We sell parts for classroom robots, toy boats and model windmills. Our customers need a 9 g class micro servo of the continuous rotation kind, to drive a wheel or a winch drum directly from a hobby servo signal.

1. Supply is 4.8 to 6 V. At 4.8 V it turns at about 100 rpm free and gives 0.147 N m at stall.
2. It winds up 0.5 kg on a drum of 10 mm radius, continuously, in still room air at 25 °C.
3. A wheel held fast for 10 s on 6 V does no damage.
4. Pulses of 500 to 2500 µs every 20 ms set direction and speed, and 1500 µs means stop. The user can correct the stop point by at least 80 µs without opening the case.
5. The body drops into a panel opening of 23.5 × 12.7 mm and is held by two 2 mm screws 28.6 mm apart. It may reach 18 mm below the panel's top face and 16 mm above it.
6. The output stands 8.9 mm from the nearer mounting screw, toward the middle. It takes our horns, with a 4.8 mm, 21-tooth spline and a 2 mm tapping screw that needs 4 mm of depth.
7. The mass is 10 g at most, with lead and plug.
8. The lead is at least 130 mm long and ends in a three-way socket at 2.54 mm pitch for 0.64 mm square pins. A child's tug on it must not reach the soldered joints.
9. Use is indoors and dry. No sealing is needed.
10. We want 300,000 a year at a factory cost of 1.80 US dollars each.
11. We mould small plastic parts and assemble by hand. Our mould tools open in one straight line and have no side slides.

The designer's answer:

**A ratio with little room**

The winch load is 0.5 × 9.81 × 0.010 = 0.049 N m, a third of the stall torque, so stall sizes the teeth and the pins, and the winch decides the bearings' wear and the heat.

A bought brushed motor, 10 mm across, 8 mm over its flats and 12 mm long, gives 1 mN m at stall on 4.8 V. Its winding has 6.8 ohm. Behind another 0.5 ohm of bridge, shunt and lead it gives 0.93 mN m, and about 25,000 rpm against the gears' drag. For 100 rpm the ratio may be 250 at most. With 0.9 efficiency at each of four meshes (0.656 in all), 0.147 N m needs at least 0.147 / (0.00093 × 0.656) = 241. I choose 9:49, 8:33, 8:27 and 7:23, which make 249.

Three meshes would save a gear, but each would need 6.3:1. At 6 mm centres, 8 and 50 teeth mean a module of about 0.2 in the last mesh, where four meshes allow 0.4. At the same face that raises the root stress by some 70 %, and the last mesh has no such reserve, as shown below.

**Folding the train into the opening**

Laid out in a row, the four meshes take 5.6 + 3 × 6.0 = 23.6 mm between the first and last axes, more than the whole opening. So I fold the train. The first and third gears idle on one pin, and the second gear idles on the output's own axis. Motor to output is then 11.6 mm.

The motor stands upright under the gears. Lying down, it would need a right-angle mesh. The stack below the panel is floor 1.05, room for parts 1.1, board 0.8, motor 12 and deck 1.05, which adds up to 16 mm. The gears and spline take 14 mm above it.

The case has three parts. A deep tub with a lid would still need a loose deck between motor and gears. Instead the middle case carries the deck, and this one moulding holds the motor's bush and the feet of both pins, so it sets the centres at the deck. The top cover guides only the upper ends of the thin pin and the output. The ears belong to the top cover, so a pull along the output's axis goes from the tower to the panel without crossing a seam.

**The last mesh and its pin**

On 6 V an unlimited stall would draw 6 / 7.3 = 0.82 A and give about 0.19 N m. The board therefore limits the current to 0.69 A, which gives 0.16 N m. The output wheel's working radius is 6 × 23/30 = 4.6 mm, so the teeth carry 35 N along the pitch line and 37 N along the line of action. Over 3.5 mm of face at module 0.4, with a form factor of about 0.5, the pinion's roots see 50 MPa, or 63 with the load on a tooth's tip. Acetal yields at about 65. At 0.19 N m the tip case would be about 75, so the limit is necessary.

The output's lower end needs a bearing on the second gear's axis. A moulded tail of 1.5 mm, reaching through that gear to the deck, would take about 12.8 N from the teeth alone, at a lever of 3.95 mm. That is 50 N mm on a section modulus of 0.33 mm³, or 150 MPa, far too much for acetal. So a hardened steel pin, 1.5 × 14 mm, stands 7.1 mm deep in a boss of the deck, and the output runs on it. The teeth and a stalled drum of 10 mm radius, which pulls with 16 N, together put up to 37 × 3.0/3.3 + 16 × 2.35/3.3 = 45 N on it. At 5.4 mm above the boss that makes 730 MPa, which steel of 60 HRC stands, as it yields well above 1500, and bends the pin 0.05 mm. A 1 mm pin would bend 0.23 mm, over half a module. The ABS at the boss's mouth sees about 36 MPa and yields at about 45 when cold, so the boss must be strengthened too. The other pin can be 1 × 12 mm because the top cover's socket holds its upper end.

A push on the horn lands on the output pin's end, 0.2 mm before the output could touch the second gear. A pull goes to the collar in the tower.

**Where the price decides**

Ball bearings and metal gears would be stronger, but the cost aim rules them out unless the load demands them. Winding 0.5 kg puts 4.9 N on the middle of the spline and, with the teeth's share, up to 9.4 N on the tower. Over a journal 4.9 mm across and 1.4 mm long that is 1.4 MPa, at 0.026 m/s. I choose a greased plain bearing of acetal in ABS, whose wear is still open.

At 300,000 a year every plastic piece of the case and train is injection moulded. The case is ABS, which shrinks little and takes screw threads. The gears are acetal. The motor pinion is nylon, which fills its 0.385 mm wall and runs well on acetal. Pins, screws, motor and lead are bought. Both pins have ends ground to length within 0.05 mm, since the thick one sets the output's end play and the thin one has only 0.15 mm of room above it.

Endless rotation needs no sensor on the output, which saves one. The stop point still has to be set. Setting it over the lead would need a programmer that the user doesn't have, so a trimmer sits under the board behind a 3.4 mm hole in the floor. With no sealing asked for, the hole can stay open.

**The lead without a side slide**

A closed hole in the end wall would need a slide. Instead the bottom cover has a notch open to its rim, and a tongue of the middle case closes it. The slot under the tongue is 0.85 mm high and the cores are 1.1 mm, so closing the case squeezes them by nearly a quarter. That is the strain relief. The insulation ends short of the board, and only tinned strands run under it.

The board is FR4, 18.6 × 9.6 × 0.8 mm. It carries the controller, a four-transistor bridge, the shunt and the regulator, and the motor's tags are soldered straight into it.

**Putting it together**

The pins are pressed into the middle case. The motor gets its pinion, then the board and lead are soldered on, and this unit goes in from below, where six crush ribs grip the can. The first, second, third and output gears drop on from above in that order, with silicone grease. The top cover goes over them and the lead is laid in the tongue's slot. After the bottom cover, two 1 × 20 mm screws from below clamp all three parts. The stop point is set through the floor, and the label goes on last. Taking out the same two screws opens the servo for service.

**Check against the brief**

The changes called for under 2 and 3 aren't in the model below yet, and it can't be released without them.

1. Speed and stall: to be tested. I calculate 25,000 / 249 = 100 rpm and 0.93 mN m × 249 × 0.656 = 0.152 N m, which leaves speed no margin and stall 3 %.
2. Winding 0.5 kg: the torque is met, continuous duty is missed. I estimate 89 °C at the motor's pocket, and ABS lasts at 80. About 0.04 N m, or 0.4 kg, is the lasting limit in still air. The heat must fall by more than 14 %, as (80 − 25)/(89 − 25) = 0.86 would only just reach 80, and the 89 is an estimate. That takes a dearer motor of the same size that loses less at the same speed and torque, and a test of the pocket's heat and of whether a child can safely touch the case. The life of bearings and teeth isn't shown: the buyer has to name the hours, and a loaded winch has to run them.
3. Held for 10 s on 6 V: missed. I estimate some 40 s before the pocket reaches 80 °C, but 63 MPa against 65 leaves little, and warm acetal is weaker. Under stall load the last two meshes may fall below one tooth pair in contact. There is no clutch, so a sudden jam at speed can strip a tooth. All the gears, both pins and their bosses must be made strong and stiff enough for such a jam when warm. The jam's peak torque has to be worked out first, then the materials, faces and pin diameters that stand it, and then they have to be tested. A motor that is held for longer, or is already warm, could spoil the case or burn a child. So the firmware counts the motor's heat from its current and shorts it when the count stands for 80 °C in the pocket, or less if the tests under 2 ask for it; a load on a winch may then sink slowly. The controller stores the count as it changes and starts from it again, since switching off and on would otherwise clear it while the motor is still hot.
4. Signal and trim: to be tested. The trimmer is laid out for 100 µs. The firmware, which also limits the current and the heat, is still to be written. At 1500 µs the shorted motor slows a hanging load but may not hold it. Whether it must hold is a question for the buyer; if so, a holding brake has to be added.
5. Panel: the heights are met, with 16 mm below and 14 mm above, and so is the hole spacing of 28.6 mm. The fit is to be tested. The body is 23.0 × 12.6 mm at its widest, label included, which leaves only 0.1 mm across the width. Holes of 2.0 mm would give 2 mm screws no play, so they are 2.2 mm. The lead's end has to go in first, with the body slightly tilted.
6. Output: place and screw depth are met. The axis is 14.3 − 5.4 = 8.9 mm from the near screw, and the screw hole is 4.7 mm deep. The spline has 21 teeth on 4.8 mm; its fit in the horns is to be tested.
7. Mass: met as drawn, about 9 g, which leaves the new motor and stronger gears about 1 g.
8. Lead: the length is met at about 150 mm with the plug, and the socket fits. The tug is to be tested.
9. Indoor use: met, unsealed.
10. Cost: not costed. Parts, moulding and hand assembly must be added up against 1.80 dollars before release. Plain bearings, plastic gears and the missing output sensor serve it; the dearer motor and stronger gears work against it.
11. Tooling: met. No case part or gear needs a slide, and the gears go on from one side.

The running fits are my main production risk. The output has 0.06 mm of play in the tower, less than ordinary moulding scatter, so the core pins must be lapped to size after first shots. The output pin's press of 0.01 mm is just as fine, so three crushed lands at the foot of its bore back it up. The gate stubs under the second and third gears must also break off short.

design.py (build123d, millimetres) builds the pieces and their assembly, and ends with product, the parts list, where each made piece names the folder of its shop programs. Its other words: bodies: what moves as one, the first standing still; joins: how the copies of a body hold; joints: a tree, each at 0 in the pose drawn; couples: gears, screws, belts and cables; cables: drawn only; order: each copy with the way it comes from, and how far; show: about six seconds of the product at work; yearly: how many are made in a year; spec: the ratings, loads, sizes and flows of such a product; drives: what moves each axis; tools: tool points with their payload; tolerances: datums, sizes and fits that matter, by piece.

FILE: design.py
"""Micro servo of the 9 g class, continuous rotation: three-part case, four-mesh spur train, motor, board and lead."""
import functools
import math
from collections import namedtuple

from build123d import *


# ---- Case. Its three parts share one datum, the middle of the base; the lead leaves toward +x.
LENGTH, WIDTH = 22.8, 12.3  # at the upper seam; draft brings the middle case to 23 x 12.5 at its foot
CORNER, EDGE = 0.7, 0.25  # upright corners, outer edges
WALL, DRAFT, INSIDE_R, FLOOR_R = 1.05, 0.5, 0.35, 0.3
LOW_SEAM, DECK, SHOULDER, TOWER_TOP, HEIGHT = 5, 16, 22.5, 26.7, 30
EAR_SPAN, EAR_THICK, EAR_CORNER = 33, 2.5, 0.4  # the body suits a micro servo's 23.5 x 12.7 panel opening
EAR_HOLE, EAR_PITCH, EAR_SLOT = 2.2, 28.6, 1.2  # for 2 mm mounting screws, with 0.2 of play
TOWER_R, LOBE_R, NECK_R, TOWER_WALL = 5.95, 3.05, 0.3, 0.9
ROOF_STEP_X, ROOF_STEP = -4.4, 0.15  # the roof is this much thicker over the gears
DIMPLE_X, DIMPLE_D, DIMPLE_DEEP, PIP_D = -7.6, 2, 0.15, 0.9
ROOF_MARK_X, ROOF_MARK_Y, ROOF_MARK_D = -8, 2.6, 2.4  # ejector marks under the roof
EAR_MARK_X, EAR_MARK_Y, EAR_MARK_D, MARK_DEEP = 14, 3.7, 1.8, 0.1  # and under the ears
RIB_THICK, RIB_PROUD = 0.6, 0.15  # ribs from the output's collar to the tower's wall; upright ribs in the bottom cover
POST_X, POST_Y, POST_R, POST_CORNER = 10.15, 4.85, 1.25, 0.6  # corner posts
SCREW_CORNERS = [(POST_X, -POST_Y), (-POST_X, POST_Y)]
PEG_CORNERS = [(POST_X, POST_Y), (-POST_X, -POST_Y)]
PEG_D, PEG_LONG, PEG_POST_R = 1.05, 1.2, 0.85  # pegs locate both covers on the middle case
PEG_TRAVEL, PEG_SLOT_DEEP = 0.12, 1.4  # a peg's room each way in a slot along the diagonal, toward the gear pin, which takes up the shrinkage
SCREW_D, SCREW_LONG, SCREW_HEAD_D, SCREW_HEAD_HIGH = 1, 20, 2, 0.7
SCREW_PITCH, SCREW_THREAD = 0.4, 6  # a tapping thread for plastics on the tip only
SCREW_HOLE, PILOT_D, THREAD_GRIP = 1.1, 0.8, 2.8  # ISO 273 clearance hole, then the pilot
RELIEF, RELIEF_DEEP = 2.35, 0.8  # square relief for a screw's head
TONGUE_WIDE, TONGUE_PLAY, TONGUE_LEAN = 6, 0.1, 3  # the middle case's tongue closes the bottom cover's notch over the lead; its sides lean by these degrees
LEAD_SLOT = 0.85  # high; it squeezes the cores by a fifth as their strain relief
LEDGE_XS, LEDGE_THICK, LEDGE_Y, LEDGE_PLAY = (-2.9, 5.5), 0.7, 4.2, 0.35
LABEL_LONG, LABEL_HIGH, LABEL_CORNER, LABEL_THICK, LABEL_Z = 20.8, 10, 1, 0.1, 10.3
LEAD_IN, SMALL_LEAD_IN = 0.3, 0.1  # the small one where a wall has no room for more

# ---- Gear train. Tips are diameters; the wheel takes the shift that the centres leave it, and the fullest root that the pinion's tips clear
Mesh = namedtuple("Mesh", "module pinion wheel centres shift pinion_tip wheel_tip wheel_root")
MESH_1 = Mesh(0.2, 9, 49, 5.6, 0.7, 2.39, 9.56, 1.5)  # contact ratio 1.42
MESH_2 = Mesh(0.3, 8, 33, 6, 0.7, 3.27, 9.84, 1.5)  # 1.33
MESH_3 = Mesh(0.35, 8, 27, 6, 0.5, 3.75, 9.5, 1.5)  # 1.29
MESH_4 = Mesh(0.4, 7, 23, 6, 0.4, 3.82, 9.58, 2)  # 1.17; each stays over 1 with its play taken up and the pins bent at the rated torque
PRESSURE_ANGLE, BACKLASH, TIP_ROOM = 20, 0.1, 0.2  # the last two in modules; the backlash comes off the pinions
RATIO = math.prod(mesh.wheel / mesh.pinion for mesh in (MESH_1, MESH_2, MESH_3, MESH_4))  # 249 : 1
OUTPUT_X = 5.4
PIN_X = OUTPUT_X - MESH_4.centres
MOTOR_X = PIN_X - MESH_1.centres
PIN_D, PIN_LONG, PIN_Z, PIN_END_PLAY = 1, 12, 14.1, 0.15  # the gear pin, the floor that it stands on, the room over it
OUTPUT_PIN_D, OUTPUT_PIN_LONG, OUTPUT_PIN_Z = 1.5, 14, 10.2  # the output runs on this pin and stands on its end
PIN_LONG_LIMIT = 0.05  # each way: both pins are bought with their ends ground to length, since they set the end play
PIN_PRESS, LAND_LONG = 0.01, 1.2  # all that ABS springs back from; three crushed lands at the floor grip where the bore comes out wide
PIN_PLAY, JOURNAL_PLAY, SEAT_PLAY = 0.04, 0.06, 0.02  # running on steel, running on plastic, standing; the core pins are lapped to size after first shots
BORE_LIMITS, SEAT_LIMITS = (-0.02, 0.045), (0, 0.065)  # on the bores of the compound gears and the pinion, and on the pins' seats
TOWER_LIMITS, JOURNAL_LIMITS, OUTPUT_BORE_LIMITS = (-0.02, 0.075), (-0.055, 0.02), (-0.02, 0.06)  # on the output's two bearings
END_PLAY, OUTPUT_END_PLAY, THRUST_GAP = 0.1, 0.15, 0.2  # along the axes; the gap keeps a push on the spline off the second gear
PIN_ROOM, OUTPUT_ROOM = 5.2, 5.15  # radii kept free round the wheels
BOSS_WALL, BOSS_ROOM, WEB_DEEP = 1, 0.12, 4  # bosses round the pins, their gap to the first gear, and the webs that brace them under the deck
GEAR_1_Z, GEAR_2_Z, GEAR_3_Z, OUTPUT_Z = 16.2, 17.4, 18.9, 21.25  # undersides of the wheels
FACE_1, FACE_2, FACE_3, FACE_4 = 0.9, 1.2, 2, 3.5  # their face widths
HUB_INSET, HUB_HIGH = 0.05, 0.1  # thrust face on each pinion, just inside its roots
GATES, GATE_R, GATE_WELL, GATE_WELL_DEEP = 3, 2.8, 1.3, 0.15  # wells under each wheel keep the gates' stubs off its neighbour
GATE_TRACK_DEEP = 0.3  # the first wheel is too thin for deeper wells, so a ring groove in the deck clears stubs of up to 0.5
COLLAR_D, COLLAR_Z = 7.6, 25  # the output's bearing in the tower
JOURNAL_D, THRUST_D = 4.9, 6.6
SPLINE_D, SPLINE_ROOT, SPLINE_TEETH, SPLINE_CHAMFER = 4.8, 4.4, 21, 0.4  # micro servo horn spline, 4.8 mm, 21 teeth
HORN_HOLE, HORN_HOLE_DEEP = 1.7, 4.7  # for 4 mm of a 2 mm tapping screw
CORING_IN, CORING_OUT, CORING_DEEP = 3.4, 5.8, 1.8  # ring cored out of the output wheel

# ---- Motor, 10 x 8 x 12, with its flats across x
MOTOR_D, MOTOR_FLATS, MOTOR_LONG, CAP_LONG = 10, 8, 12, 1.5
MOTOR_Z = DECK - WALL  # the can's front bears on the deck
BUSH_D, BUSH_HIGH, REAR_BOSS_D, REAR_BOSS_HIGH = 3, 0.7, 3.8, 1
SHAFT_D, SHAFT_OUT, SHAFT_PLAY = 0.8, 3, 0.01
KNURL_HIGH, KNURL_LONG, KNURL_PILOT, KNURL_TEETH = 0.04, 1.2, 0.5, 12  # the shaft is sold with a straight knurl behind a plain end; it bites into the pinion's widest bore too
TAG_Y, TAG_WIDE, TAG_THICK, TAG_LONG = 3.4, 1.2, 0.3, 1.3
POCKET_PLAY, POCKET_R = 0.1, 0.5  # a side, at the pocket's floor, whose corner is as round as the can's front edge
CRUSH_D, CRUSH_LONG, CRUSH = 0.7, 5.5, 0.05  # six straight ribs grip the can, each crushed this far
PINION_Z, PINION_HIGH, PINION_PRESS = 15.95, 2.5, 0.01  # nylon, which fills its thin wall and runs well on acetal; its bore is stretched by 1.3 % and grips over 2 mm

# ---- Board
BOARD_LONG, BOARD_WIDE, BOARD_THICK, BOARD_CHAMFER = 18.6, 9.6, 0.8, 1.8
BOARD_FROM = -3.8  # its motor end, from the motor's axis
BOARD_Z = MOTOR_Z - MOTOR_LONG - BOARD_THICK
BOARD_HOLE, TAG_SLOT = REAR_BOSS_D + 0.2, (TAG_WIDE + 0.4, TAG_THICK + 0.3)
PAD_X, PAD_PITCH = 13.3, 1.5  # the lead's pads, on the underside
TRIMMER_X, TRIMMER_Y = 8.6, -2.6  # the trimmer for the stop point, on the underside
TRIMMER_HOLE, TRIMMER_WELL, TRIMMER_WELL_DEEP = 3.4, (4.4, 3.8), 0.25  # the floor's hole for the TC33X trimmer's 3 mm rotor and the screwdriver, and the well for its base

# ---- Lead and plug
CORE_D, CORE_PITCH, STRANDS_D = 1.1, 1.15, 0.4
STRIPPED_X = MOTOR_X + BOARD_FROM + BOARD_LONG + 0.2  # the insulation ends short of the board, so only tinned strands lie under it
LEAD_Z = BOARD_Z - STRANDS_D
PLUG_LONG, PLUG_WIDE, PLUG_NOSE_WIDE, PLUG_THICK, PLUG_NOSE = 14, 8.2, 7.7, 2.6, 9.2
PLUG_PITCH, CHANNEL, PLUG_ENTRY = 2.54, 1.7, 0.9  # JR servo socket for 0.64 square pins at 2.54 pitch
WINDOW_FROM, LATCH_FROM, LATCH_WIDE = 3.2, 5.8, 1.2
CONTACT_FROM, CONTACT_LONG, CONTACT_BOX, CONTACT_SHEET = 0.7, 12, 1.6, 0.2
PLUG_AT = (-8, -38, 0)  # where its mouth lies

UP = (Align.CENTER, Align.CENTER, Align.MIN)
DOWN = (Align.CENTER, Align.CENTER, Align.MAX)


def level(z):
    return Plane.XY.offset(z)


def lean(height):
    """What the draft takes off a side over this height."""
    return height * math.tan(math.radians(DRAFT))


def drafted(plan, start, end):
    """The sketch plan as a body from height start to height end, toward which it narrows by the draft."""
    way = Vector(0, 0, end - start).normalized()
    with BuildPart() as body:
        extrude(plan.moved(Location((0, 0, start))), abs(end - start), dir=way)
        draft([face for face in body.faces() if abs(face.normal_at().Z) < 0.5], Plane((0, 0, start), z_dir=way), DRAFT)
    return body.part


def outline(grown=0):
    with BuildSketch() as plan:
        RectangleRounded(LENGTH + 2 * grown, WIDTH + 2 * grown, CORNER + grown)
    return plan.sketch


def room(start, end, grown=0, peg_post=POST_R, partition=False, ribs=()):
    """The room inside the walls and corner posts, from a seam at height start to its floor at height end; ribs stand on that floor, rounded in."""
    with BuildSketch() as plan:
        Rectangle(LENGTH - 2 * WALL + 2 * grown, WIDTH - 2 * WALL + 2 * grown)
        for corners, r in ((SCREW_CORNERS, POST_R), (PEG_CORNERS, peg_post)):
            with Locations([(x + math.copysign(r, x), y + math.copysign(r, y)) for x, y in corners]):
                RectangleRounded(4 * r, 4 * r, POST_CORNER, mode=Mode.SUBTRACT)
        if partition:
            add(motor_section(0, MOTOR_X, WALL + LEAD_IN), mode=Mode.SUBTRACT)
            split(bisect_by=Plane.YZ.offset(MOTOR_X))
    with BuildPart() as hollow:
        add(drafted(plan.sketch, start, end))
        for rib in ribs:
            add(rib, mode=Mode.SUBTRACT)
        fillet([edge for edge in hollow.edges() if abs(edge.tangent_at().Z) > 0.9 and is_sharp(hollow.part, edge)], INSIDE_R)
        fillet(hollow.edges().group_by(Axis.Z)[-1 if end > start else 0], FLOOR_R)
    return hollow.part


def is_sharp(body, edge):
    normals = [face.normal_at(edge @ 0.5) for face in body.faces() if edge in face.edges()]
    return normals[0].get_angle(normals[-1]) > 10


def disc(x, r):
    with BuildSketch() as plan:
        with Locations((x, 0)):
            Circle(r)
    return plan.sketch


def lobes(wall=0):
    """The tower's two lobes with their rounded necks, or the room inside their wall."""
    large, small, span = Vector(OUTPUT_X, 0), Vector(PIN_X, 0), OUTPUT_X - PIN_X
    along = ((LOBE_R + NECK_R) ** 2 - (TOWER_R + NECK_R) ** 2 + span**2) / (2 * span)
    necks = [small + Vector(along, side * math.sqrt((LOBE_R + NECK_R) ** 2 - along**2)) for side in (1, -1)]
    on_large = [large + (neck - large).normalized() * (TOWER_R - wall) for neck in necks]
    on_small = [small + (neck - small).normalized() * (LOBE_R - wall) for neck in necks]
    with BuildSketch() as plan:
        with BuildLine():
            ThreePointArc(on_large[1], large + Vector(TOWER_R - wall, 0), on_large[0])
            RadiusArc(on_large[0], on_small[0], NECK_R + wall)
            ThreePointArc(on_small[0], small - Vector(LOBE_R - wall, 0), on_small[1])
            RadiusArc(on_small[1], on_large[1], NECK_R + wall)
        make_face()
    return plan.sketch


def motor_section(z, x=0, grown=0):
    with BuildSketch(level(z)) as plan:
        with Locations((x, 0)):
            Circle(MOTOR_D / 2 + grown)
            Rectangle(MOTOR_FLATS + 2 * grown, 2 * MOTOR_D, mode=Mode.INTERSECT)
    return plan.sketch


def mouth(d, z, way, size=LEAD_IN):
    """The lead-in of a hole of diameter d that opens at height z, up (way 1) or down (-1)."""
    radii = (d / 2, d / 2 + size)[::way]
    return Solid.make_cone(*radii, size, level(z - size if way > 0 else z))


def peg(z, way):
    with BuildPart() as pin:
        with Locations((0, 0, z)):
            Cylinder(PEG_D / 2, PEG_LONG, align=UP if way > 0 else DOWN)
        chamfer(pin.edges().sort_by(Axis.Z)[-1 if way > 0 else 0], LEAD_IN)
    return pin.part


@functools.cache
def make_top_cover():
    roof = SHOULDER - WALL
    with BuildPart() as cover:
        add(drafted(outline(), DECK, SHOULDER))
        fillet(cover.edges().group_by(Axis.Z)[-1], EDGE)
        # mounting ears
        with BuildPart() as ears:
            with BuildSketch(level(DECK)):
                RectangleRounded(EAR_SPAN, WIDTH, EAR_CORNER)
            extrude(amount=EAR_THICK, taper=DRAFT)
            with BuildSketch(level(DECK)):
                with PolarLocations(EAR_PITCH / 2, 2):
                    Circle(EAR_HOLE / 2)
                    Rectangle(EAR_SPAN - EAR_PITCH, EAR_SLOT, align=(Align.MIN, Align.CENTER))
            extrude(amount=EAR_THICK, mode=Mode.SUBTRACT)
        # two-lobed tower
        with BuildPart() as tower:
            add(drafted(lobes(), roof, TOWER_TOP))
            fillet(tower.faces().sort_by(Axis.Z)[-1].edges(), EDGE)
        # gear room, with the walls eased round the wheels and the roof thinned over the motor
        with BuildPart(mode=Mode.SUBTRACT):
            add(room(DECK, roof, peg_post=PEG_POST_R))
            with Locations((ROOF_STEP_X, 0, roof)):
                Box(LENGTH, WIDTH, ROOF_STEP, align=(Align.MIN, Align.CENTER, Align.MAX), mode=Mode.SUBTRACT)
        add(drafted(lobes(TOWER_WALL), roof - ROOF_STEP, TOWER_TOP - WALL), mode=Mode.SUBTRACT)
        for x, r in ((PIN_X, PIN_ROOM), (OUTPUT_X, OUTPUT_ROOM)):
            add(drafted(disc(x, r), DECK, roof - ROOF_STEP), mode=Mode.SUBTRACT)
        # bearing collar of the output with its two ribs, and socket of the gear pin
        with BuildSketch(level(COLLAR_Z)):
            with Locations((OUTPUT_X, 0)):
                Circle(COLLAR_D / 2)
                Rectangle(RIB_THICK, 2 * TOWER_R - TOWER_WALL)
            with Locations((PIN_X, 0)):
                Circle(PIN_D / 2 + BOSS_WALL)
            with Locations(((PIN_X + OUTPUT_X) / 2, 0)):
                Rectangle(OUTPUT_X - PIN_X, WALL)
        extrude(amount=TOWER_TOP - WALL - COLLAR_Z)
        with Locations((OUTPUT_X, 0, COLLAR_Z)):
            Cylinder((JOURNAL_D + JOURNAL_PLAY) / 2, TOWER_TOP - COLLAR_Z, align=UP, mode=Mode.SUBTRACT)
            add(mouth(JOURNAL_D + JOURNAL_PLAY, 0, -1), mode=Mode.SUBTRACT)
        with Locations((PIN_X, 0, COLLAR_Z)):
            Cylinder((PIN_D + SEAT_PLAY) / 2, PIN_Z + PIN_LONG + PIN_END_PLAY - COLLAR_Z, align=UP, mode=Mode.SUBTRACT)
            add(mouth(PIN_D + SEAT_PLAY, 0, -1, 2 * SMALL_LEAD_IN), mode=Mode.SUBTRACT)
        # screw holes: clear first, then the pilot in which the screw forms its thread
        tip = RELIEF_DEEP + SCREW_LONG
        with Locations([(x, y, DECK) for x, y in SCREW_CORNERS]):
            Cylinder(SCREW_HOLE / 2, tip - THREAD_GRIP - LEAD_IN - DECK, align=UP, mode=Mode.SUBTRACT)
            add(mouth(PILOT_D, tip - THREAD_GRIP - LEAD_IN - DECK, -1, (SCREW_HOLE - PILOT_D) / 2), mode=Mode.SUBTRACT)
            Cylinder(PILOT_D / 2, tip + 0.6 - DECK, align=UP, mode=Mode.SUBTRACT)
        with Locations(PEG_CORNERS):
            add(peg(DECK, -1))
        # dimple with its pip
        with BuildSketch(level(SHOULDER)):
            with Locations((DIMPLE_X, 0)):
                Circle(DIMPLE_D / 2)
                Circle(PIP_D / 2, mode=Mode.SUBTRACT)
        extrude(amount=-DIMPLE_DEEP, mode=Mode.SUBTRACT)
        # ejector marks
        with Locations([(ROOF_MARK_X, side * ROOF_MARK_Y, roof) for side in (1, -1)]):
            Cylinder(ROOF_MARK_D / 2, MARK_DEEP, align=UP, mode=Mode.SUBTRACT)
        with Locations((0, 0, DECK)), GridLocations(2 * EAR_MARK_X, 2 * EAR_MARK_Y, 2, 2):
            Cylinder(EAR_MARK_D / 2, MARK_DEEP, align=UP, mode=Mode.SUBTRACT)
    return cover.part


def tongue(grown=0):
    """The face of the tongue, seen along x; its sides close in downward."""
    foot, slope = WALL, (LOW_SEAM - WALL) * math.tan(math.radians(TONGUE_LEAN))
    with BuildSketch(Plane.YZ) as face:
        half = TONGUE_WIDE / 2 + grown
        Polygon((-half, LOW_SEAM), (-half + slope, foot), (half - slope, foot), (half, LOW_SEAM), align=None)
    return face.sketch


def crush_rib():
    """A round rib that hangs from z = 0, with a long lead-in."""
    with BuildPart() as rib:
        Cylinder(CRUSH_D / 2, CRUSH_LONG, align=DOWN)
        with Locations((0, 0, -CRUSH_LONG)):
            Cone(CRUSH_D / 8, CRUSH_D / 2, CRUSH_LONG / 4, align=DOWN)
    return rib.part


def peg_slot(d, z, way):
    """A slot of width d for a cover's peg, with its lead-in; it opens at height z, up (way 1) or down (-1)."""
    def plan(width):
        with BuildSketch() as slot:
            SlotCenterToCenter(2 * PEG_TRAVEL, width, rotation=math.degrees(math.atan2(POST_Y, POST_X)))
        return slot.sketch

    with BuildPart() as hole:
        add(drafted(plan(d), z, z - way * PEG_SLOT_DEEP))
        loft([level(z) * plan(d - SEAT_PLAY + 2 * SMALL_LEAD_IN), level(z - way * SMALL_LEAD_IN) * plan(d - SEAT_PLAY)])
    return hole.part


@functools.cache
def make_middle_case():
    grown, under = lean(DECK - LOW_SEAM), DECK - WALL
    pins = ((PIN_X, PIN_D, PIN_Z, GEAR_1_Z), (OUTPUT_X, OUTPUT_PIN_D, OUTPUT_PIN_Z, GEAR_2_Z))
    with BuildPart() as case:
        add(drafted(outline(grown), LOW_SEAM, DECK))
        # room over the board, behind the motor's partition; webs under the deck take the pins' moments and the push on the spline from their bosses to the walls
        with BuildSketch(mode=Mode.PRIVATE) as webs:
            with Locations((OUTPUT_X, 0)):
                Rectangle(WALL + 2 * lean(WEB_DEEP), WIDTH - WALL)
            partition = MOTOR_X + MOTOR_FLATS / 2 + WALL
            with Locations((partition, 0)):
                Rectangle(LENGTH / 2 - WALL / 2 - partition, WALL + 2 * lean(WEB_DEEP), align=(Align.MIN, Align.CENTER))
        bosses = [drafted(disc(x, d / 2 + BOSS_WALL), under, floor - WALL) for x, d, floor, _ in pins]
        add(room(LOW_SEAM, under, grown, partition=True, ribs=[drafted(webs.sketch, under, under - WEB_DEEP), *bosses]), mode=Mode.SUBTRACT)
        # motor pocket: drafted and clear of the can, with a lead-in; only its straight crush ribs grip
        at_mouth = POCKET_PLAY + lean(MOTOR_Z - LOW_SEAM)
        with BuildPart(mode=Mode.SUBTRACT) as pocket:
            add(drafted(motor_section(0, MOTOR_X, at_mouth), LOW_SEAM, MOTOR_Z))
            fillet(pocket.edges().group_by(Axis.Z)[-1], POCKET_R)
        extrude(motor_section(LOW_SEAM, MOTOR_X, at_mouth + SMALL_LEAD_IN), LEAD_IN, taper=25, mode=Mode.SUBTRACT)
        off = CRUSH_D / 2 - CRUSH
        with Locations((MOTOR_X, 0, MOTOR_Z)):
            with GridLocations(MOTOR_FLATS + 2 * off, MOTOR_FLATS / 2, 2, 2):
                add(crush_rib())
            with GridLocations(0, MOTOR_D + 2 * off, 1, 2):
                add(crush_rib())
            Cylinder((BUSH_D + SEAT_PLAY) / 2, WALL, align=UP, mode=Mode.SUBTRACT)
            add(mouth(BUSH_D + SEAT_PLAY, 0, -1, 2 * SMALL_LEAD_IN), mode=Mode.SUBTRACT)
        # each pin's boss rises over the deck and carries the lowest gear
        for x, d, floor, gear in pins:
            top = gear - END_PLAY
            add(drafted(disc(x, d / 2 + BOSS_WALL), DECK, top))
            with Locations((x, 0, top)):
                Cylinder((d - PIN_PRESS) / 2, top - floor, align=DOWN, mode=Mode.SUBTRACT)
                add(mouth(d - PIN_PRESS, 0, 1, SMALL_LEAD_IN), mode=Mode.SUBTRACT)
            with BuildSketch(level(floor)):
                with Locations((x, 0)):
                    Circle(d / 2 + CRUSH)
                    RegularPolygon(d / 2 - CRUSH, 3, major_radius=False, mode=Mode.SUBTRACT)
            extrude(amount=LAND_LONG)
        # the output's boss is hollowed where gear 1 passes; the tooth forces press the pin the other way
        with BuildSketch(level(DECK)):
            add(disc(PIN_X, MESH_1.wheel_tip / 2 + BOSS_ROOM))
            add(disc(OUTPUT_X, OUTPUT_PIN_D + BOSS_WALL), mode=Mode.INTERSECT)
        extrude(amount=GEAR_2_Z - DECK, mode=Mode.SUBTRACT)
        # ring groove in which the first gear's gate stubs pass
        with BuildSketch(Plane.XZ):
            with Locations((PIN_X + GATE_R, DECK)):
                SlotOverall(GATE_WELL, 2 * GATE_TRACK_DEEP)
        revolve(axis=Axis((PIN_X, 0, 0), (0, 0, 1)), mode=Mode.SUBTRACT)
        # holes for the screws and the covers' pegs, drafted from both ends
        waist = (LOW_SEAM + DECK) / 2
        screw_hole, peg_hole = SCREW_HOLE + 2 * lean(DECK - waist), PEG_D + SEAT_PLAY + 2 * lean(PEG_LONG)
        for corners, d in ((SCREW_CORNERS, screw_hole), (PEG_CORNERS, peg_hole)):
            with Locations(corners):
                for z, way in ((LOW_SEAM, -1), (DECK, 1)):
                    add(drafted(disc(0, d / 2), z, waist), mode=Mode.SUBTRACT)
                    add(mouth(d - SEAT_PLAY, z, way, SMALL_LEAD_IN), mode=Mode.SUBTRACT)
        # one round fit places each cover, the gear pin above and a peg below; the other pegs stand in slots and keep it from turning
        for corners, z, way in ((PEG_CORNERS, DECK, 1), (PEG_CORNERS[:1], LOW_SEAM, -1)):
            with Locations(corners):
                add(peg_slot(peg_hole, z, way), mode=Mode.SUBTRACT)
        # tongue, with the slot that pinches the lead
        with BuildPart():
            with BuildSketch(mode=Mode.PRIVATE) as plan:
                with Locations((LENGTH / 2 + grown - WALL / 2, 0)):
                    Rectangle(WALL, WIDTH)
            add(drafted(plan.sketch, LOW_SEAM, 0))
            extrude(tongue(), LENGTH, dir=(1, 0, 0), mode=Mode.INTERSECT)
            with Locations((LENGTH / 2, 0, WALL)):
                Box(4 * WALL, 3 * CORE_PITCH + LEAD_IN, LEAD_SLOT, align=UP, mode=Mode.SUBTRACT)
    return case.part


@functools.cache
def make_bottom_cover():
    with BuildPart() as cover:
        add(drafted(outline(), LOW_SEAM, 0))
        fillet(cover.edges().group_by(Axis.Z)[0], EDGE)
        add(room(LOW_SEAM, WALL, peg_post=PEG_POST_R), mode=Mode.SUBTRACT)
        # the post beside the motor's rear end is eased
        with BuildSketch(mode=Mode.PRIVATE) as eased:
            add(disc(MOTOR_X, MOTOR_D / 2 + 2 * POCKET_PLAY))
            Rectangle(LENGTH - 2 * (WALL + FLOOR_R), WIDTH - 2 * (WALL + FLOOR_R), mode=Mode.INTERSECT)
        add(drafted(eased.sketch, LOW_SEAM, WALL + FLOOR_R), mode=Mode.SUBTRACT)
        # ledges under the board's edges
        with BuildSketch(level(WALL)):
            with Locations([(x, side * (LEDGE_Y + WIDTH / 2 - WALL / 2) / 2) for x in LEDGE_XS for side in (1, -1)]):
                Rectangle(LEDGE_THICK, WIDTH / 2 - WALL / 2 - LEDGE_Y)
        extrude(amount=BOARD_Z - LEDGE_PLAY - WALL, taper=DRAFT)
        # upright ribs on the first pair of ledges
        with BuildSketch(level(WALL)):
            with Locations([(LEDGE_XS[0], side * (WIDTH / 2 - WALL)) for side in (1, -1)]):
                Rectangle(RIB_THICK, 2 * RIB_PROUD + 2 * lean(LOW_SEAM - WALL))
        extrude(amount=LOW_SEAM - WALL, taper=DRAFT)
        # hole and well under the trimmer
        with Locations((MOTOR_X + TRIMMER_X, TRIMMER_Y)):
            Cylinder(TRIMMER_HOLE / 2, WALL, align=UP, mode=Mode.SUBTRACT)
        with BuildSketch(level(WALL)):
            with Locations((MOTOR_X + TRIMMER_X, TRIMMER_Y)):
                RectangleRounded(*TRIMMER_WELL, INSIDE_R)
        extrude(amount=-TRIMMER_WELL_DEEP, mode=Mode.SUBTRACT)
        # notch for the tongue and the lead
        extrude(tongue(TONGUE_PLAY), LENGTH, dir=(1, 0, 0), mode=Mode.SUBTRACT)
        # corner reliefs and holes for the screws
        with BuildSketch():
            with Locations([(math.copysign(LENGTH / 2, x), math.copysign(WIDTH / 2, y)) for x, y in SCREW_CORNERS]):
                RectangleRounded(2 * RELIEF, 2 * RELIEF, RELIEF - LENGTH / 2 + POST_X)
        extrude(amount=RELIEF_DEEP, mode=Mode.SUBTRACT)
        with Locations(SCREW_CORNERS):
            Cylinder(SCREW_HOLE / 2, LOW_SEAM, align=UP, mode=Mode.SUBTRACT)
        with Locations(PEG_CORNERS):
            add(peg(LOW_SEAM, 1))
    return cover.part


def make_label():
    """A self-adhesive film, without its print."""
    with BuildPart() as label:
        with BuildSketch():
            RectangleRounded(LABEL_LONG, LABEL_HIGH, LABEL_CORNER)
        extrude(amount=LABEL_THICK)
    return label.part


def involute(angle):
    return math.tan(angle) - angle


def toothed(z, teeth, module, shift, tip_r, root_r, thinned, power, turn=0):
    """Involute teeth at height z; one tooth points turn pitches past +x. The roots range from half ellipses (power 1) to the stronger parabolas (power 2)."""
    angle = math.radians(PRESSURE_ANGLE)
    base_r = module * teeth / 2 * math.cos(angle)
    foot_r = max(base_r, root_r + 0.25 * module)
    at_base = (math.pi / 2 + 2 * shift * math.tan(angle) - thinned) / teeth + involute(angle)
    rolls = [math.sqrt(r * r / base_r**2 - 1) for r in (foot_r, tip_r)]
    rolls = [rolls[0] + (rolls[1] - rolls[0]) * k / 4 for k in range(5)]
    flank = [(base_r * math.hypot(1, t), at_base - t + math.atan(t)) for t in rolls]  # radius, half the tooth's angle
    pitch, edges = 2 * math.pi / teeth, []
    half_gap = pitch / 2 - flank[0][1]
    root = [(foot_r - (foot_r - root_r) * math.sin(k * math.pi / 8) ** power, -half_gap * math.cos(k * math.pi / 8)) for k in range(9)]

    def point(r, a):
        return Vector(r * math.cos(a), r * math.sin(a), z)

    for k in range(teeth):
        middle = (k + turn) * pitch
        rising = [point(r, middle - half) for r, half in flank]
        falling = [point(r, middle + half) for r, half in reversed(flank)]
        edges += [Edge.make_spline(rising), Edge.make_three_point_arc(rising[-1], point(tip_r, middle), falling[0]), Edge.make_spline(falling),
                  Edge.make_spline([point(r, middle + pitch / 2 + a) for r, a in root])]
    return Face(Wire(edges))


def root_radius(mesh, mating_tip):
    return mesh.centres - mating_tip / 2 - TIP_ROOM * mesh.module


def pinion_teeth(mesh, z=0):
    return toothed(z, mesh.pinion, mesh.module, mesh.shift, mesh.pinion_tip / 2, root_radius(mesh, mesh.wheel_tip), BACKLASH, 1)


def wheel_teeth(mesh, turn=0):
    angle, teeth = math.radians(PRESSURE_ANGLE), mesh.pinion + mesh.wheel
    working = math.acos(mesh.module * teeth / 2 * math.cos(angle) / mesh.centres)
    both_shifts = teeth * (involute(working) - involute(angle)) / (2 * math.tan(angle))
    return toothed(0, mesh.wheel, mesh.module, both_shifts - mesh.shift, mesh.wheel_tip / 2, root_radius(mesh, mesh.pinion_tip), 0, mesh.wheel_root, turn)


def compound_gear(driven, driving, face, high, pin_d, turn=0):
    """A wheel with the next mesh's pinion on top of it, running free on a pin."""
    with BuildPart() as gear:
        extrude(wheel_teeth(driven, turn), face, dir=(0, 0, 1))
        extrude(pinion_teeth(driving, face), high - HUB_HIGH - face, dir=(0, 0, 1))
        Cylinder(root_radius(driving, driving.wheel_tip) - HUB_INSET, high, align=UP)
        Cylinder((pin_d + PIN_PLAY) / 2, high, align=UP, mode=Mode.SUBTRACT)
        add(mouth(pin_d + PIN_PLAY, 0, -1, SMALL_LEAD_IN), mode=Mode.SUBTRACT)
        with PolarLocations(GATE_R, GATES):
            Cylinder(GATE_WELL / 2, GATE_WELL_DEEP, align=UP, mode=Mode.SUBTRACT)
    return gear.part


@functools.cache
def make_motor_pinion():
    with BuildPart() as pinion:
        extrude(pinion_teeth(MESH_1), PINION_HIGH, dir=(0, 0, 1))
        # a blind bore, so that the closed end can be gated and feeds the teeth; the shaft's end is its stop
        Cylinder((SHAFT_D - PINION_PRESS) / 2, MOTOR_Z + SHAFT_OUT - PINION_Z, align=UP, mode=Mode.SUBTRACT)
        add(mouth(SHAFT_D - PINION_PRESS, 0, -1, SMALL_LEAD_IN), mode=Mode.SUBTRACT)
    return pinion.part


@functools.cache
def make_gear_1():
    return compound_gear(MESH_1, MESH_2, FACE_1, GEAR_3_Z - END_PLAY - GEAR_1_Z, PIN_D)


@functools.cache
def make_gear_2():
    return compound_gear(MESH_2, MESH_3, FACE_2, OUTPUT_Z - THRUST_GAP - GEAR_2_Z, OUTPUT_PIN_D)


@functools.cache
def make_gear_3():
    return compound_gear(MESH_3, MESH_4, FACE_3, COLLAR_Z - END_PLAY - GEAR_3_Z, PIN_D, turn=0.5)


@functools.cache
def make_output_gear():
    neck, top = TOWER_TOP - OUTPUT_Z, HEIGHT - OUTPUT_Z
    with BuildPart() as gear:
        extrude(wheel_teeth(MESH_4), FACE_4, dir=(0, 0, 1))
        with BuildPart(mode=Mode.SUBTRACT) as ring:
            Cylinder(CORING_OUT / 2, CORING_DEEP, align=UP)
            Hole(CORING_IN / 2)
            fillet(ring.edges().group_by(Axis.Z)[-1], 0.5)
        # thrust face and journal, which run in the tower
        with Locations((0, 0, FACE_4)):
            Cylinder(THRUST_D / 2, COLLAR_Z - OUTPUT_END_PLAY - OUTPUT_Z - FACE_4, align=UP)
            Cylinder(JOURNAL_D / 2, neck - FACE_4, align=UP)
        fillet([edge for edge in gear.edges().filter_by(GeomType.CIRCLE) if abs(edge.radius - JOURNAL_D / 2) < 0.01 and edge.center().Z < neck - 1], 0.25)
        # spline
        with BuildPart():
            with BuildSketch(level(neck)):
                flanks = ((SPLINE_ROOT, -0.42), (SPLINE_D, -0.14), (SPLINE_D, 0.14), (SPLINE_ROOT, 0.42))  # diameter, pitches from the tooth's middle
                Polygon([Vector(d / 2, 0).rotate(Axis.Z, (k + at) * 360 / SPLINE_TEETH) for k in range(SPLINE_TEETH) for d, at in flanks], align=None)
            extrude(amount=top - neck)
            with Locations((0, 0, top)):
                Cone(SPLINE_D / 2 - SPLINE_CHAMFER + top, SPLINE_D / 2 - SPLINE_CHAMFER, top, align=DOWN, mode=Mode.INTERSECT)
        with Locations((0, 0, top)):
            Cylinder(HORN_HOLE / 2, HORN_HOLE_DEEP, align=DOWN, mode=Mode.SUBTRACT)
            add(mouth(HORN_HOLE, 0, 1, 2 * SMALL_LEAD_IN), mode=Mode.SUBTRACT)
        # bore for the pin that is its lower bearing; its floor is the thrust bearing, on the pin's end
        Cylinder((OUTPUT_PIN_D + PIN_PLAY) / 2, OUTPUT_PIN_Z + OUTPUT_PIN_LONG - OUTPUT_Z, align=UP, mode=Mode.SUBTRACT)
        add(mouth(OUTPUT_PIN_D + PIN_PLAY, 0, -1, SMALL_LEAD_IN), mode=Mode.SUBTRACT)
    return gear.part


def dowel(d, length):
    with BuildPart() as pin:
        Cylinder(d / 2, length, align=UP)
        chamfer(pin.edges().filter_by(GeomType.CIRCLE), SMALL_LEAD_IN)
    return pin.part


def make_gear_pin():
    return dowel(PIN_D, PIN_LONG)


def make_output_pin():
    return dowel(OUTPUT_PIN_D, OUTPUT_PIN_LONG)


def make_case_screw():
    with BuildPart() as screw:
        Cylinder(SCREW_HEAD_D / 2, SCREW_HEAD_HIGH, align=UP)
        fillet(screw.edges().sort_by(Axis.Z)[-1], 0.3)
        with BuildSketch(level(SCREW_HEAD_HIGH)):  # cross recess
            Rectangle(1.2, 0.3)
            Rectangle(0.3, 1.2)
        extrude(amount=-0.5, mode=Mode.SUBTRACT)
        Cylinder(SCREW_D / 2, SCREW_LONG, align=DOWN)
        chamfer(screw.edges().sort_by(Axis.Z)[0], LEAD_IN)
    return screw.part


def make_motor():
    with BuildPart() as can:
        extrude(motor_section(0), CAP_LONG - MOTOR_LONG)
        fillet(can.faces().sort_by(Axis.Z)[-1].edges(), 0.5)
        with PolarLocations(2.8, 4, start_angle=45):  # holes in the front
            Cylinder(0.5, 0.4, align=DOWN, mode=Mode.SUBTRACT)
        Cylinder((SHAFT_D + SHAFT_PLAY) / 2, MOTOR_LONG, align=DOWN, mode=Mode.SUBTRACT)
    return can.part


def make_motor_bush():
    with BuildPart() as bush:
        Cylinder(BUSH_D / 2, BUSH_HIGH, align=UP)
        chamfer(bush.edges().sort_by(Axis.Z)[-1], SMALL_LEAD_IN)
        Hole((SHAFT_D + SHAFT_PLAY) / 2)
    return bush.part


def make_brush_cap():
    with BuildPart() as cap:
        extrude(motor_section(0), CAP_LONG)
        Cylinder(REAR_BOSS_D / 2, REAR_BOSS_HIGH, align=DOWN)
        chamfer(cap.edges().sort_by(Axis.Z)[0], LEAD_IN)
        Hole((SHAFT_D + SHAFT_PLAY) / 2)
    return cap.part


def make_motor_tag():
    with BuildPart() as tag:
        Box(TAG_WIDE, TAG_THICK, TAG_LONG, align=DOWN)
        chamfer(tag.edges().filter_by(Axis.Y).group_by(Axis.Z)[0], LEAD_IN)
    return tag.part


def make_motor_shaft():
    with BuildPart() as shaft:
        with Locations((0, 0, SHAFT_OUT)):
            Cylinder(SHAFT_D / 2, SHAFT_OUT + MOTOR_LONG + REAR_BOSS_HIGH / 2, align=DOWN)
        chamfer(shaft.edges().filter_by(GeomType.CIRCLE), SMALL_LEAD_IN)
        with BuildSketch(level(SHAFT_OUT - KNURL_PILOT)):
            corners = [Vector(SHAFT_D / 2 + (-KNURL_HIGH if k % 2 else KNURL_HIGH), 0).rotate(Axis.Z, k * 180 / KNURL_TEETH) for k in range(2 * KNURL_TEETH)]
            Polygon(corners, align=None)
        extrude(amount=-KNURL_LONG)
    return shaft.part


def make_board():
    """The bare board; its origin lies on the motor's axis."""
    with BuildPart() as board:
        with BuildSketch() as plan:
            with Locations((BOARD_FROM, 0)):
                Rectangle(BOARD_LONG, BOARD_WIDE, align=(Align.MIN, Align.CENTER))
            chamfer(plan.vertices().group_by(Axis.X)[0], BOARD_CHAMFER)
            Circle(BOARD_HOLE / 2, mode=Mode.SUBTRACT)
            with Locations((0, TAG_Y), (0, -TAG_Y)):
                SlotOverall(*TAG_SLOT, mode=Mode.SUBTRACT)
        extrude(amount=BOARD_THICK)
    return board.part


def make_plug_housing():
    """Its mouth lies at x = 0, the cores come in from +x, the latches are on top."""
    ways, skin = [(0, k * PLUG_PITCH, PLUG_THICK / 2) for k in (-1, 0, 1)], (PLUG_THICK - CHANNEL) / 2
    along = (Align.MIN, Align.CENTER, Align.CENTER)
    with BuildPart() as plug:
        Box(PLUG_NOSE, PLUG_NOSE_WIDE, PLUG_THICK, align=(Align.MIN, Align.CENTER, Align.MIN))
        chamfer(plug.edges().filter_by(Axis.X).group_by(Axis.Z)[0], 0.5)  # keys it in the receiver
        chamfer(plug.faces().sort_by(Axis.X)[0].edges(), 0.15)
        with Locations((PLUG_NOSE, 0, 0)):
            Box(PLUG_LONG - PLUG_NOSE, PLUG_WIDE, PLUG_THICK, align=(Align.MIN, Align.CENTER, Align.MIN))
        with BuildSketch(Plane.YZ):
            with Locations([way[1:] for way in ways]):
                Rectangle(PLUG_ENTRY + 0.6, PLUG_ENTRY + 0.6)
        extrude(amount=0.4, taper=40, mode=Mode.SUBTRACT)
        with Locations(ways):
            Box(PLUG_LONG, PLUG_ENTRY, PLUG_ENTRY, align=along, mode=Mode.SUBTRACT)
            with Locations((CONTACT_FROM, 0, 0)):
                Box(PLUG_LONG, CHANNEL, CHANNEL, align=along, mode=Mode.SUBTRACT)
            with Locations((WINDOW_FROM, 0, PLUG_THICK / 2)):
                Box(PLUG_NOSE - WINDOW_FROM, CHANNEL, 2 * skin, align=along, mode=Mode.SUBTRACT)
        # latch tongues, which drop in behind the contacts' boxes
        for _, y, _ in ways:
            with BuildSketch(Plane.XZ.offset(-y)):
                Polygon((LATCH_FROM, PLUG_THICK - 2 * skin), (PLUG_NOSE - 1, PLUG_THICK - skin), (PLUG_NOSE, PLUG_THICK - skin), (PLUG_NOSE, PLUG_THICK),
                        (PLUG_NOSE - 1, PLUG_THICK), (LATCH_FROM + 1, PLUG_THICK - 0.2), (LATCH_FROM, PLUG_THICK - 0.2), align=None)
            extrude(amount=LATCH_WIDE / 2, both=True)
        fillet(plug.edges().filter_by(Axis.Z).filter_by_position(Axis.X, LATCH_FROM - 0.01, LATCH_FROM + 0.01), LATCH_WIDE / 3)
    return plug.part


def make_contact():
    """A crimp socket along x: the box with its spring, the grip on the strands, the grip on the insulation."""
    box, inside = LATCH_FROM - CONTACT_FROM - 0.1, CONTACT_BOX - 2 * CONTACT_SHEET
    along = (Align.MIN, Align.CENTER, Align.CENTER)
    with BuildPart() as contact:
        Box(box, CONTACT_BOX, CONTACT_BOX, align=along)
        fillet(contact.edges().filter_by(Axis.X), CONTACT_SHEET)
        Box(box, inside, inside, align=along, mode=Mode.SUBTRACT)
        with Locations([(2, side * (CONTACT_BOX / 2 - CONTACT_SHEET), CONTACT_BOX / 2) for side in (1, -1)]):  # slits that free the spring
            Box(1.6, 0.5, 2 * CONTACT_SHEET + 0.2, align=along, mode=Mode.SUBTRACT)
        with Locations((0, 0, (CONTACT_SHEET - CONTACT_BOX) / 2)):
            Box(CONTACT_LONG, 0.8, CONTACT_SHEET, align=along)
        for start, length, d, bore in ((7, 2.4, 1.2, 0.6), (CONTACT_LONG - 1.6, 1.6, CONTACT_BOX - 0.06, CORE_D)):
            with BuildSketch(Plane.YZ.offset(start)):
                with Locations((0, (d - CONTACT_BOX) / 2 + 0.03)):
                    Circle(d / 2)
                    Circle(bore / 2, mode=Mode.SUBTRACT)
            extrude(amount=length)
    return contact.part

if __name__ == "__main__":
    top_cover, middle_case, bottom_cover, label = make_top_cover(), make_middle_case(), make_bottom_cover(), make_label()
    motor_pinion, gear_1, gear_2, gear_3, output_gear = make_motor_pinion(), make_gear_1(), make_gear_2(), make_gear_3(), make_output_gear()
    motor, motor_bush, brush_cap, motor_tag, motor_shaft = make_motor(), make_motor_bush(), make_brush_cap(), make_motor_tag(), make_motor_shaft()
    gear_pin, output_pin, case_screw = make_gear_pin(), make_output_pin(), make_case_screw()
    board, plug_housing, contact = make_board(), make_plug_housing(), make_contact()
    assembly = Compound(children=[
        Location((0, 0, 0)) * middle_case,  # Middle case-1
        Location((0, 0, 0)) * top_cover,  # Top cover-1
        Location((0, 0, 0)) * bottom_cover,  # Bottom cover-1
        Location((0, -WIDTH / 2 - lean(DECK - LABEL_Z), LABEL_Z), (90 - DRAFT, 0, 0)) * label,  # Label-1
        *[Location((x, y, RELIEF_DEEP), (180, 0, 0)) * case_screw for x, y in SCREW_CORNERS],  # Case screw
        Location((PIN_X, 0, PIN_Z)) * gear_pin,  # Gear pin-1
        Location((OUTPUT_X, 0, OUTPUT_PIN_Z)) * output_pin,  # Output pin-1
        Location((MOTOR_X, 0, PINION_Z)) * motor_pinion,  # Motor pinion-1
        Location((PIN_X, 0, GEAR_1_Z)) * gear_1,  # First gear-1
        Location((OUTPUT_X, 0, GEAR_2_Z)) * gear_2,  # Second gear-1
        Location((PIN_X, 0, GEAR_3_Z)) * gear_3,  # Third gear-1
        Location((OUTPUT_X, 0, OUTPUT_Z)) * output_gear,  # Output gear-1
        Location((MOTOR_X, 0, MOTOR_Z)) * motor,  # Motor-1
        Location((MOTOR_X, 0, MOTOR_Z)) * motor_bush,  # Motor bush-1
        Location((MOTOR_X, 0, MOTOR_Z - MOTOR_LONG)) * brush_cap,  # Brush cap-1
        *[Location((MOTOR_X, y, MOTOR_Z - MOTOR_LONG)) * motor_tag for y in (TAG_Y, -TAG_Y)],  # Motor tag
        Location((MOTOR_X, 0, MOTOR_Z)) * motor_shaft,  # Motor shaft-1
        Location((MOTOR_X, 0, BOARD_Z)) * board,  # Board-1
        Location(PLUG_AT) * plug_housing,  # Plug housing-1
        *[Location(PLUG_AT) * Location((CONTACT_FROM, k * PLUG_PITCH, PLUG_THICK / 2)) * contact for k in (-1, 0, 1)],  # Plug contact
    ])

# The lead's middle line outside the case, about 150 long with the plug: (x, y, z, heading in degrees, rise)
LEAD_WAY = [(18, 1.5, 2.3, 22, 0.12), (25, 2.9, 2.4, 5, 0), (32.5, 3.2, 2.4, 0, 0), (40, 3, 2.2, -2, -0.03), (48, 2.4, 2, -10, -0.04),
            (64, -17, 1, -90, -0.04), (46, -38, 0.6, 180, 0), (22, -38, 0.7, 180, 0.02)]


def core(side, colour):
    """One core of the ribbon, from the board's edge to its contact; side counts to the left of the way out."""
    way = [((STRIPPED_X, side * PAD_PITCH, LEAD_Z), (1, 0, 0))]
    way += [((x, side * CORE_PITCH, WALL + LEAD_SLOT / 2), (1, 0, 0)) for x in (LENGTH / 2 - WALL / 2, LENGTH / 2 + 0.5)]
    for x, y, z, heading, rise in LEAD_WAY:
        dx, dy = math.cos(math.radians(heading)), math.sin(math.radians(heading))
        way.append(((x - side * CORE_PITCH * dy, y + side * CORE_PITCH * dx, z), (dx, dy, rise)))
    for x in (PLUG_LONG + 0.5, CONTACT_FROM + CONTACT_LONG - 2):
        way.append(((PLUG_AT[0] + x, PLUG_AT[1] - side * PLUG_PITCH, PLUG_THICK / 2), (-1, 0, 0)))
    return {"d": CORE_D, "finish": colour, "through": [["case", list(at), list(towards)] for at, towards in way]}


def strands(side):
    """A core's stripped and tinned end, soldered along its pad."""
    ends = ((MOTOR_X + PAD_X, side * PAD_PITCH, BOARD_Z - STRANDS_D / 2), (STRIPPED_X, side * PAD_PITCH, LEAD_Z))
    return {"d": STRANDS_D, "finish": "tin", "through": [["case", list(at), [1, 0, 0]] for at in ends]}


def shaft(name, x, z):
    return {"name": name, "type": "hinge", "on": "case", "moves": name, "at": [x, 0, z], "axis": [0, 0, 1]}


def fit(x, z, limits):
    """The limits on the round face at this place of a piece."""
    return {"at": [x, 0, z], "size": list(limits)}


STALL, STALL_6V = 0.147, 0.16  # N m at the output, at 4.8 V and at the current limit on 6 V
CASE_FINISH, GEAR_FINISH = "clear #3038c8 plastic", "white plastic"  # the case is of MABS, the clear grade of ABS, dyed blue
MOTOR = f"brushed DC motor 10 x 8 x 12 with {SHAFT_D} shaft knurled to {SHAFT_D + 2 * KNURL_HIGH:.2f}, 3 to 6 V, 6.8 ohm; at 4.8 V 27000 rpm, stall 1 mN m and 0.71 A"
PIN_ENDS = f"flat ends ground to length within {PIN_LONG_LIMIT}"
PLUG = "JR servo plug for DC power supply 4.8 to 6 V and signal, 3 ways at 2.54 mm, gilt crimp sockets, 3 A"
product = {
    "name": "Micro continuous rotation servo, 9 g",
    "yearly": 300000,
    "pieces": {
        "Top cover": {"folder": "top_cover", "material": "ABS", "finish": CASE_FINISH},
        "Middle case": {"folder": "middle_case", "material": "ABS", "finish": CASE_FINISH},
        "Bottom cover": {"folder": "bottom_cover", "material": "ABS", "finish": CASE_FINISH},
        "Label": {"folder": "label", "material": "PET", "finish": "black plastic"},
        "Motor pinion": {"folder": "motor_pinion", "material": "PA6", "finish": GEAR_FINISH},
        "First gear": {"folder": "gear_1", "material": "acetal (POM)", "finish": GEAR_FINISH},
        "Second gear": {"folder": "gear_2", "material": "acetal (POM)", "finish": GEAR_FINISH},
        "Third gear": {"folder": "gear_3", "material": "acetal (POM)", "finish": GEAR_FINISH},
        "Output gear": {"folder": "output_gear", "material": "acetal (POM)", "finish": GEAR_FINISH},
        "Board": {"folder": "board", "material": "FR4", "finish": "green plastic"},
        "Gear pin": {"bought": f"hardened dowel pin {PIN_D} m6 x {PIN_LONG}, steel, {PIN_ENDS}", "material": "hardened steel, 60 HRC", "finish": "ground steel", "grams": 0.074},
        "Output pin": {"bought": f"hardened dowel pin {OUTPUT_PIN_D} m6 x {OUTPUT_PIN_LONG}, steel, {PIN_ENDS}", "material": "hardened steel, 60 HRC", "finish": "ground steel", "grams": 0.194},
        "Case screw": {"bought": "micro tapping screw for plastics 1 x 20, pan head 2, cross recess PH00", "material": "steel", "finish": "nickel steel", "grams": 0.14,
                       "threads": [{"male": True, "d": SCREW_D, "pitch": -SCREW_PITCH, "from": [0, 0, SCREW_THREAD - SCREW_LONG], "to": [0, 0, -SCREW_LONG]}]},
        "Motor": {"bought": MOTOR, "material": "steel", "finish": "zinc steel", "grams": 2.55},
        "Motor bush": {"bought": MOTOR, "material": "phosphor bronze", "finish": "bronze", "grams": 0.04},
        "Brush cap": {"bought": MOTOR, "material": "PA6", "finish": "black plastic", "grams": 0.15},
        "Motor tag": {"bought": MOTOR, "material": "brass C260", "finish": "brass", "grams": 0.004},
        "Motor shaft": {"bought": MOTOR, "material": "steel", "finish": "steel", "grams": 0.06},
        "Plug housing": {"bought": PLUG, "material": "PA6", "finish": "black plastic", "grams": 0.2},
        "Plug contact": {"bought": PLUG, "material": "phosphor bronze", "finish": "gold", "grams": 0.07},
    },
    # The round fits of the train are held closer than the rest of the mouldings
    "tolerances": {
        "Middle case": {"features": [fit(x, DECK - WALL / 2, SEAT_LIMITS) for x in (PIN_X, OUTPUT_X)]},
        "Top cover": {"features": [fit(PIN_X, TOWER_TOP - WALL, SEAT_LIMITS), fit(OUTPUT_X, TOWER_TOP - WALL, TOWER_LIMITS)]},
        "Motor pinion": {"features": [fit(0, PINION_HIGH / 2, BORE_LIMITS)]},
        "First gear": {"features": [fit(0, FACE_1, BORE_LIMITS)]},
        "Second gear": {"features": [fit(0, FACE_2, BORE_LIMITS)]},
        "Third gear": {"features": [fit(0, FACE_3, BORE_LIMITS)]},
        "Output gear": {"features": [fit(0, FACE_4 / 2, OUTPUT_BORE_LIMITS), fit(JOURNAL_D / 2, TOWER_TOP - WALL - OUTPUT_Z, JOURNAL_LIMITS)]},
    },
    "bodies": {"case": ["Middle case-1"], "output": ["Output gear-1"], "third gear": ["Third gear-1"], "second gear": ["Second gear-1"],
               "first gear": ["First gear-1"], "rotor": ["Motor shaft-1", "Motor pinion-1"]},
    "joins": [["Gear pin-1", "Middle case-1", "press"], ["Output pin-1", "Middle case-1", "press"],
              ["Motor pinion-1", "Motor shaft-1", "press"], ["Motor-1", "Middle case-1", "press"],
              ["Motor tag-1", "Board-1", "solder"], ["Motor tag-2", "Board-1", "solder"], ["Label-1", "Middle case-1", "glue"]],  # the label is self-adhesive
    # Teeth, pins and the output's journal run in silicone grease
    "joints": [shaft("output", OUTPUT_X, COLLAR_Z), shaft("third gear", PIN_X, GEAR_3_Z), shaft("second gear", OUTPUT_X, GEAR_2_Z),
               shaft("first gear", PIN_X, GEAR_1_Z), shaft("rotor", MOTOR_X, MOTOR_Z)],
    "couples": [
        {"follows": "third gear", "drive": "output", "ratio": -MESH_4.wheel / MESH_4.pinion, "between": ["Third gear-1", "Output gear-1"]},
        {"follows": "second gear", "drive": "third gear", "ratio": -MESH_3.wheel / MESH_3.pinion, "between": ["Second gear-1", "Third gear-1"]},
        {"follows": "first gear", "drive": "second gear", "ratio": -MESH_2.wheel / MESH_2.pinion, "between": ["First gear-1", "Second gear-1"]},
        {"follows": "rotor", "drive": "first gear", "ratio": -MESH_1.wheel / MESH_1.pinion, "between": ["Motor pinion-1", "First gear-1"]},
    ],
    # At 4.8 V, behind 0.5 ohm of bridge, shunt and lead, the motor gives 25000 rpm against the gears' drag and 0.93 mN m at stall.
    # On 6 V the board holds the stalled motor to 0.69 A: 0.16 N m, and 50 MPa in the roots of the last mesh (63 on a tooth's tip; acetal yields at 65).
    "drives": [{"joint": "output", "by": ["Motor-1", "Motor shaft-1"], "rated": STALL / 3, "peak": STALL, "speed": 600, "brake": False}],
    "tools": [{"on": "Output gear-1", "at": [OUTPUT_X, 0, HEIGHT], "payload_kg": 0.5}],
    # Supply: 4.8 to 6 V from the receiver, 0.69 A at stall and 0.8 A for a moment when it brakes or reverses; red core to J1.2, brown core (ground) to J1.1. It feeds the bridge and the regulator U2.
    # Logic: 3.3 V, 5 mA, from U2, for the controller U1, which feeds the gates and the trimmer RV1.
    # Signal: 500 to 2500 us every 20 ms, orange core to J1.3 and through R1 to U1; 1500 us, give or take 20, brakes the motor to a stop.
    # At the last test RV1 is turned through the floor until a 1500 us pulse stops it; it shifts that point by up to 100 us, which covers U1's clock.
    # U1 takes its firmware at TP1; the firmware itself is left out
    # Motor: the bridge Q1 to Q4 (2 A, each gate on a pin of its own, with dead time) to the two tags, soldered into the board at M1; U1 reads its current on the shunt R2.
    # From that current U1 also counts the motor's heat, and shorts the motor when the count stands for 80 °C in its pocket, or less if the tests ask for it.
    # U1 stores the count in its flash memory as it changes, and starts from it after a loss of power.
    # There is no holding brake, encoder or stop button.
    "cables": [core(-1, "#5a3028 plastic"), core(0, "#d82030 plastic"), core(1, "#f08a30 plastic"), strands(-1), strands(0), strands(1)],
    "order": [
        {"put": ["Middle case-1"]},
        {"put": ["Gear pin-1", "Output pin-1"], "from": [0, 0, 1], "travel": 10},
        {"group": "drive unit", "steps": [
            {"put": ["Motor-1", "Motor bush-1", "Brush cap-1", "Motor tag-1", "Motor tag-2", "Motor shaft-1"]},
            {"put": ["Motor pinion-1"], "from": [0, 0, 1], "travel": 5},
            {"put": ["Board-1"], "from": [0, 0, -1], "travel": 5}]},
        {"put": ["@drive unit"], "from": [0, 0, -1], "travel": 20},
        {"put": ["First gear-1"], "from": [0, 0, 1], "travel": 12},
        {"put": ["Second gear-1"], "from": [0, 0, 1], "travel": 12},
        {"put": ["Third gear-1"], "from": [0, 0, 1], "travel": 12},
        {"put": ["Output gear-1"], "from": [0, 0, 1], "travel": 14},
        {"put": ["Top cover-1"], "from": [0, 0, 1], "travel": 18},
        {"put": ["Bottom cover-1"], "from": [0, 0, -1], "travel": 10},
        {"put": ["Case screw-1", "Case screw-2"], "from": [0, 0, -1], "travel": 24},
        {"put": ["Label-1"], "from": [0, -1, 0], "travel": 5},
        # The lead is bought with its plug on and is soldered to the board with the motor; its plug is listed last
        {"put": ["Plug housing-1", "Plug contact-1", "Plug contact-2", "Plug contact-3"], "from": [-1, 0, 0], "travel": 16},
    ],
    "show": [{"move": {"output": -360}, "seconds": 3, "steady": True}, {"move": {"output": -360}, "seconds": 0.5}, {"move": {"output": 360}, "seconds": 2.5, "steady": True}],
    "spec": {"size": [None, None, HEIGHT], "grams": 9, "volts": 6,
             "loads": [{"joint": "output", "newton_metres": STALL_6V}],
             "work": [{"drive": "rotor", "by": "motor", "out": "output", "travel": 360 / RATIO, "newtons": 1000 * STALL, "rated": 0.93}]},
}
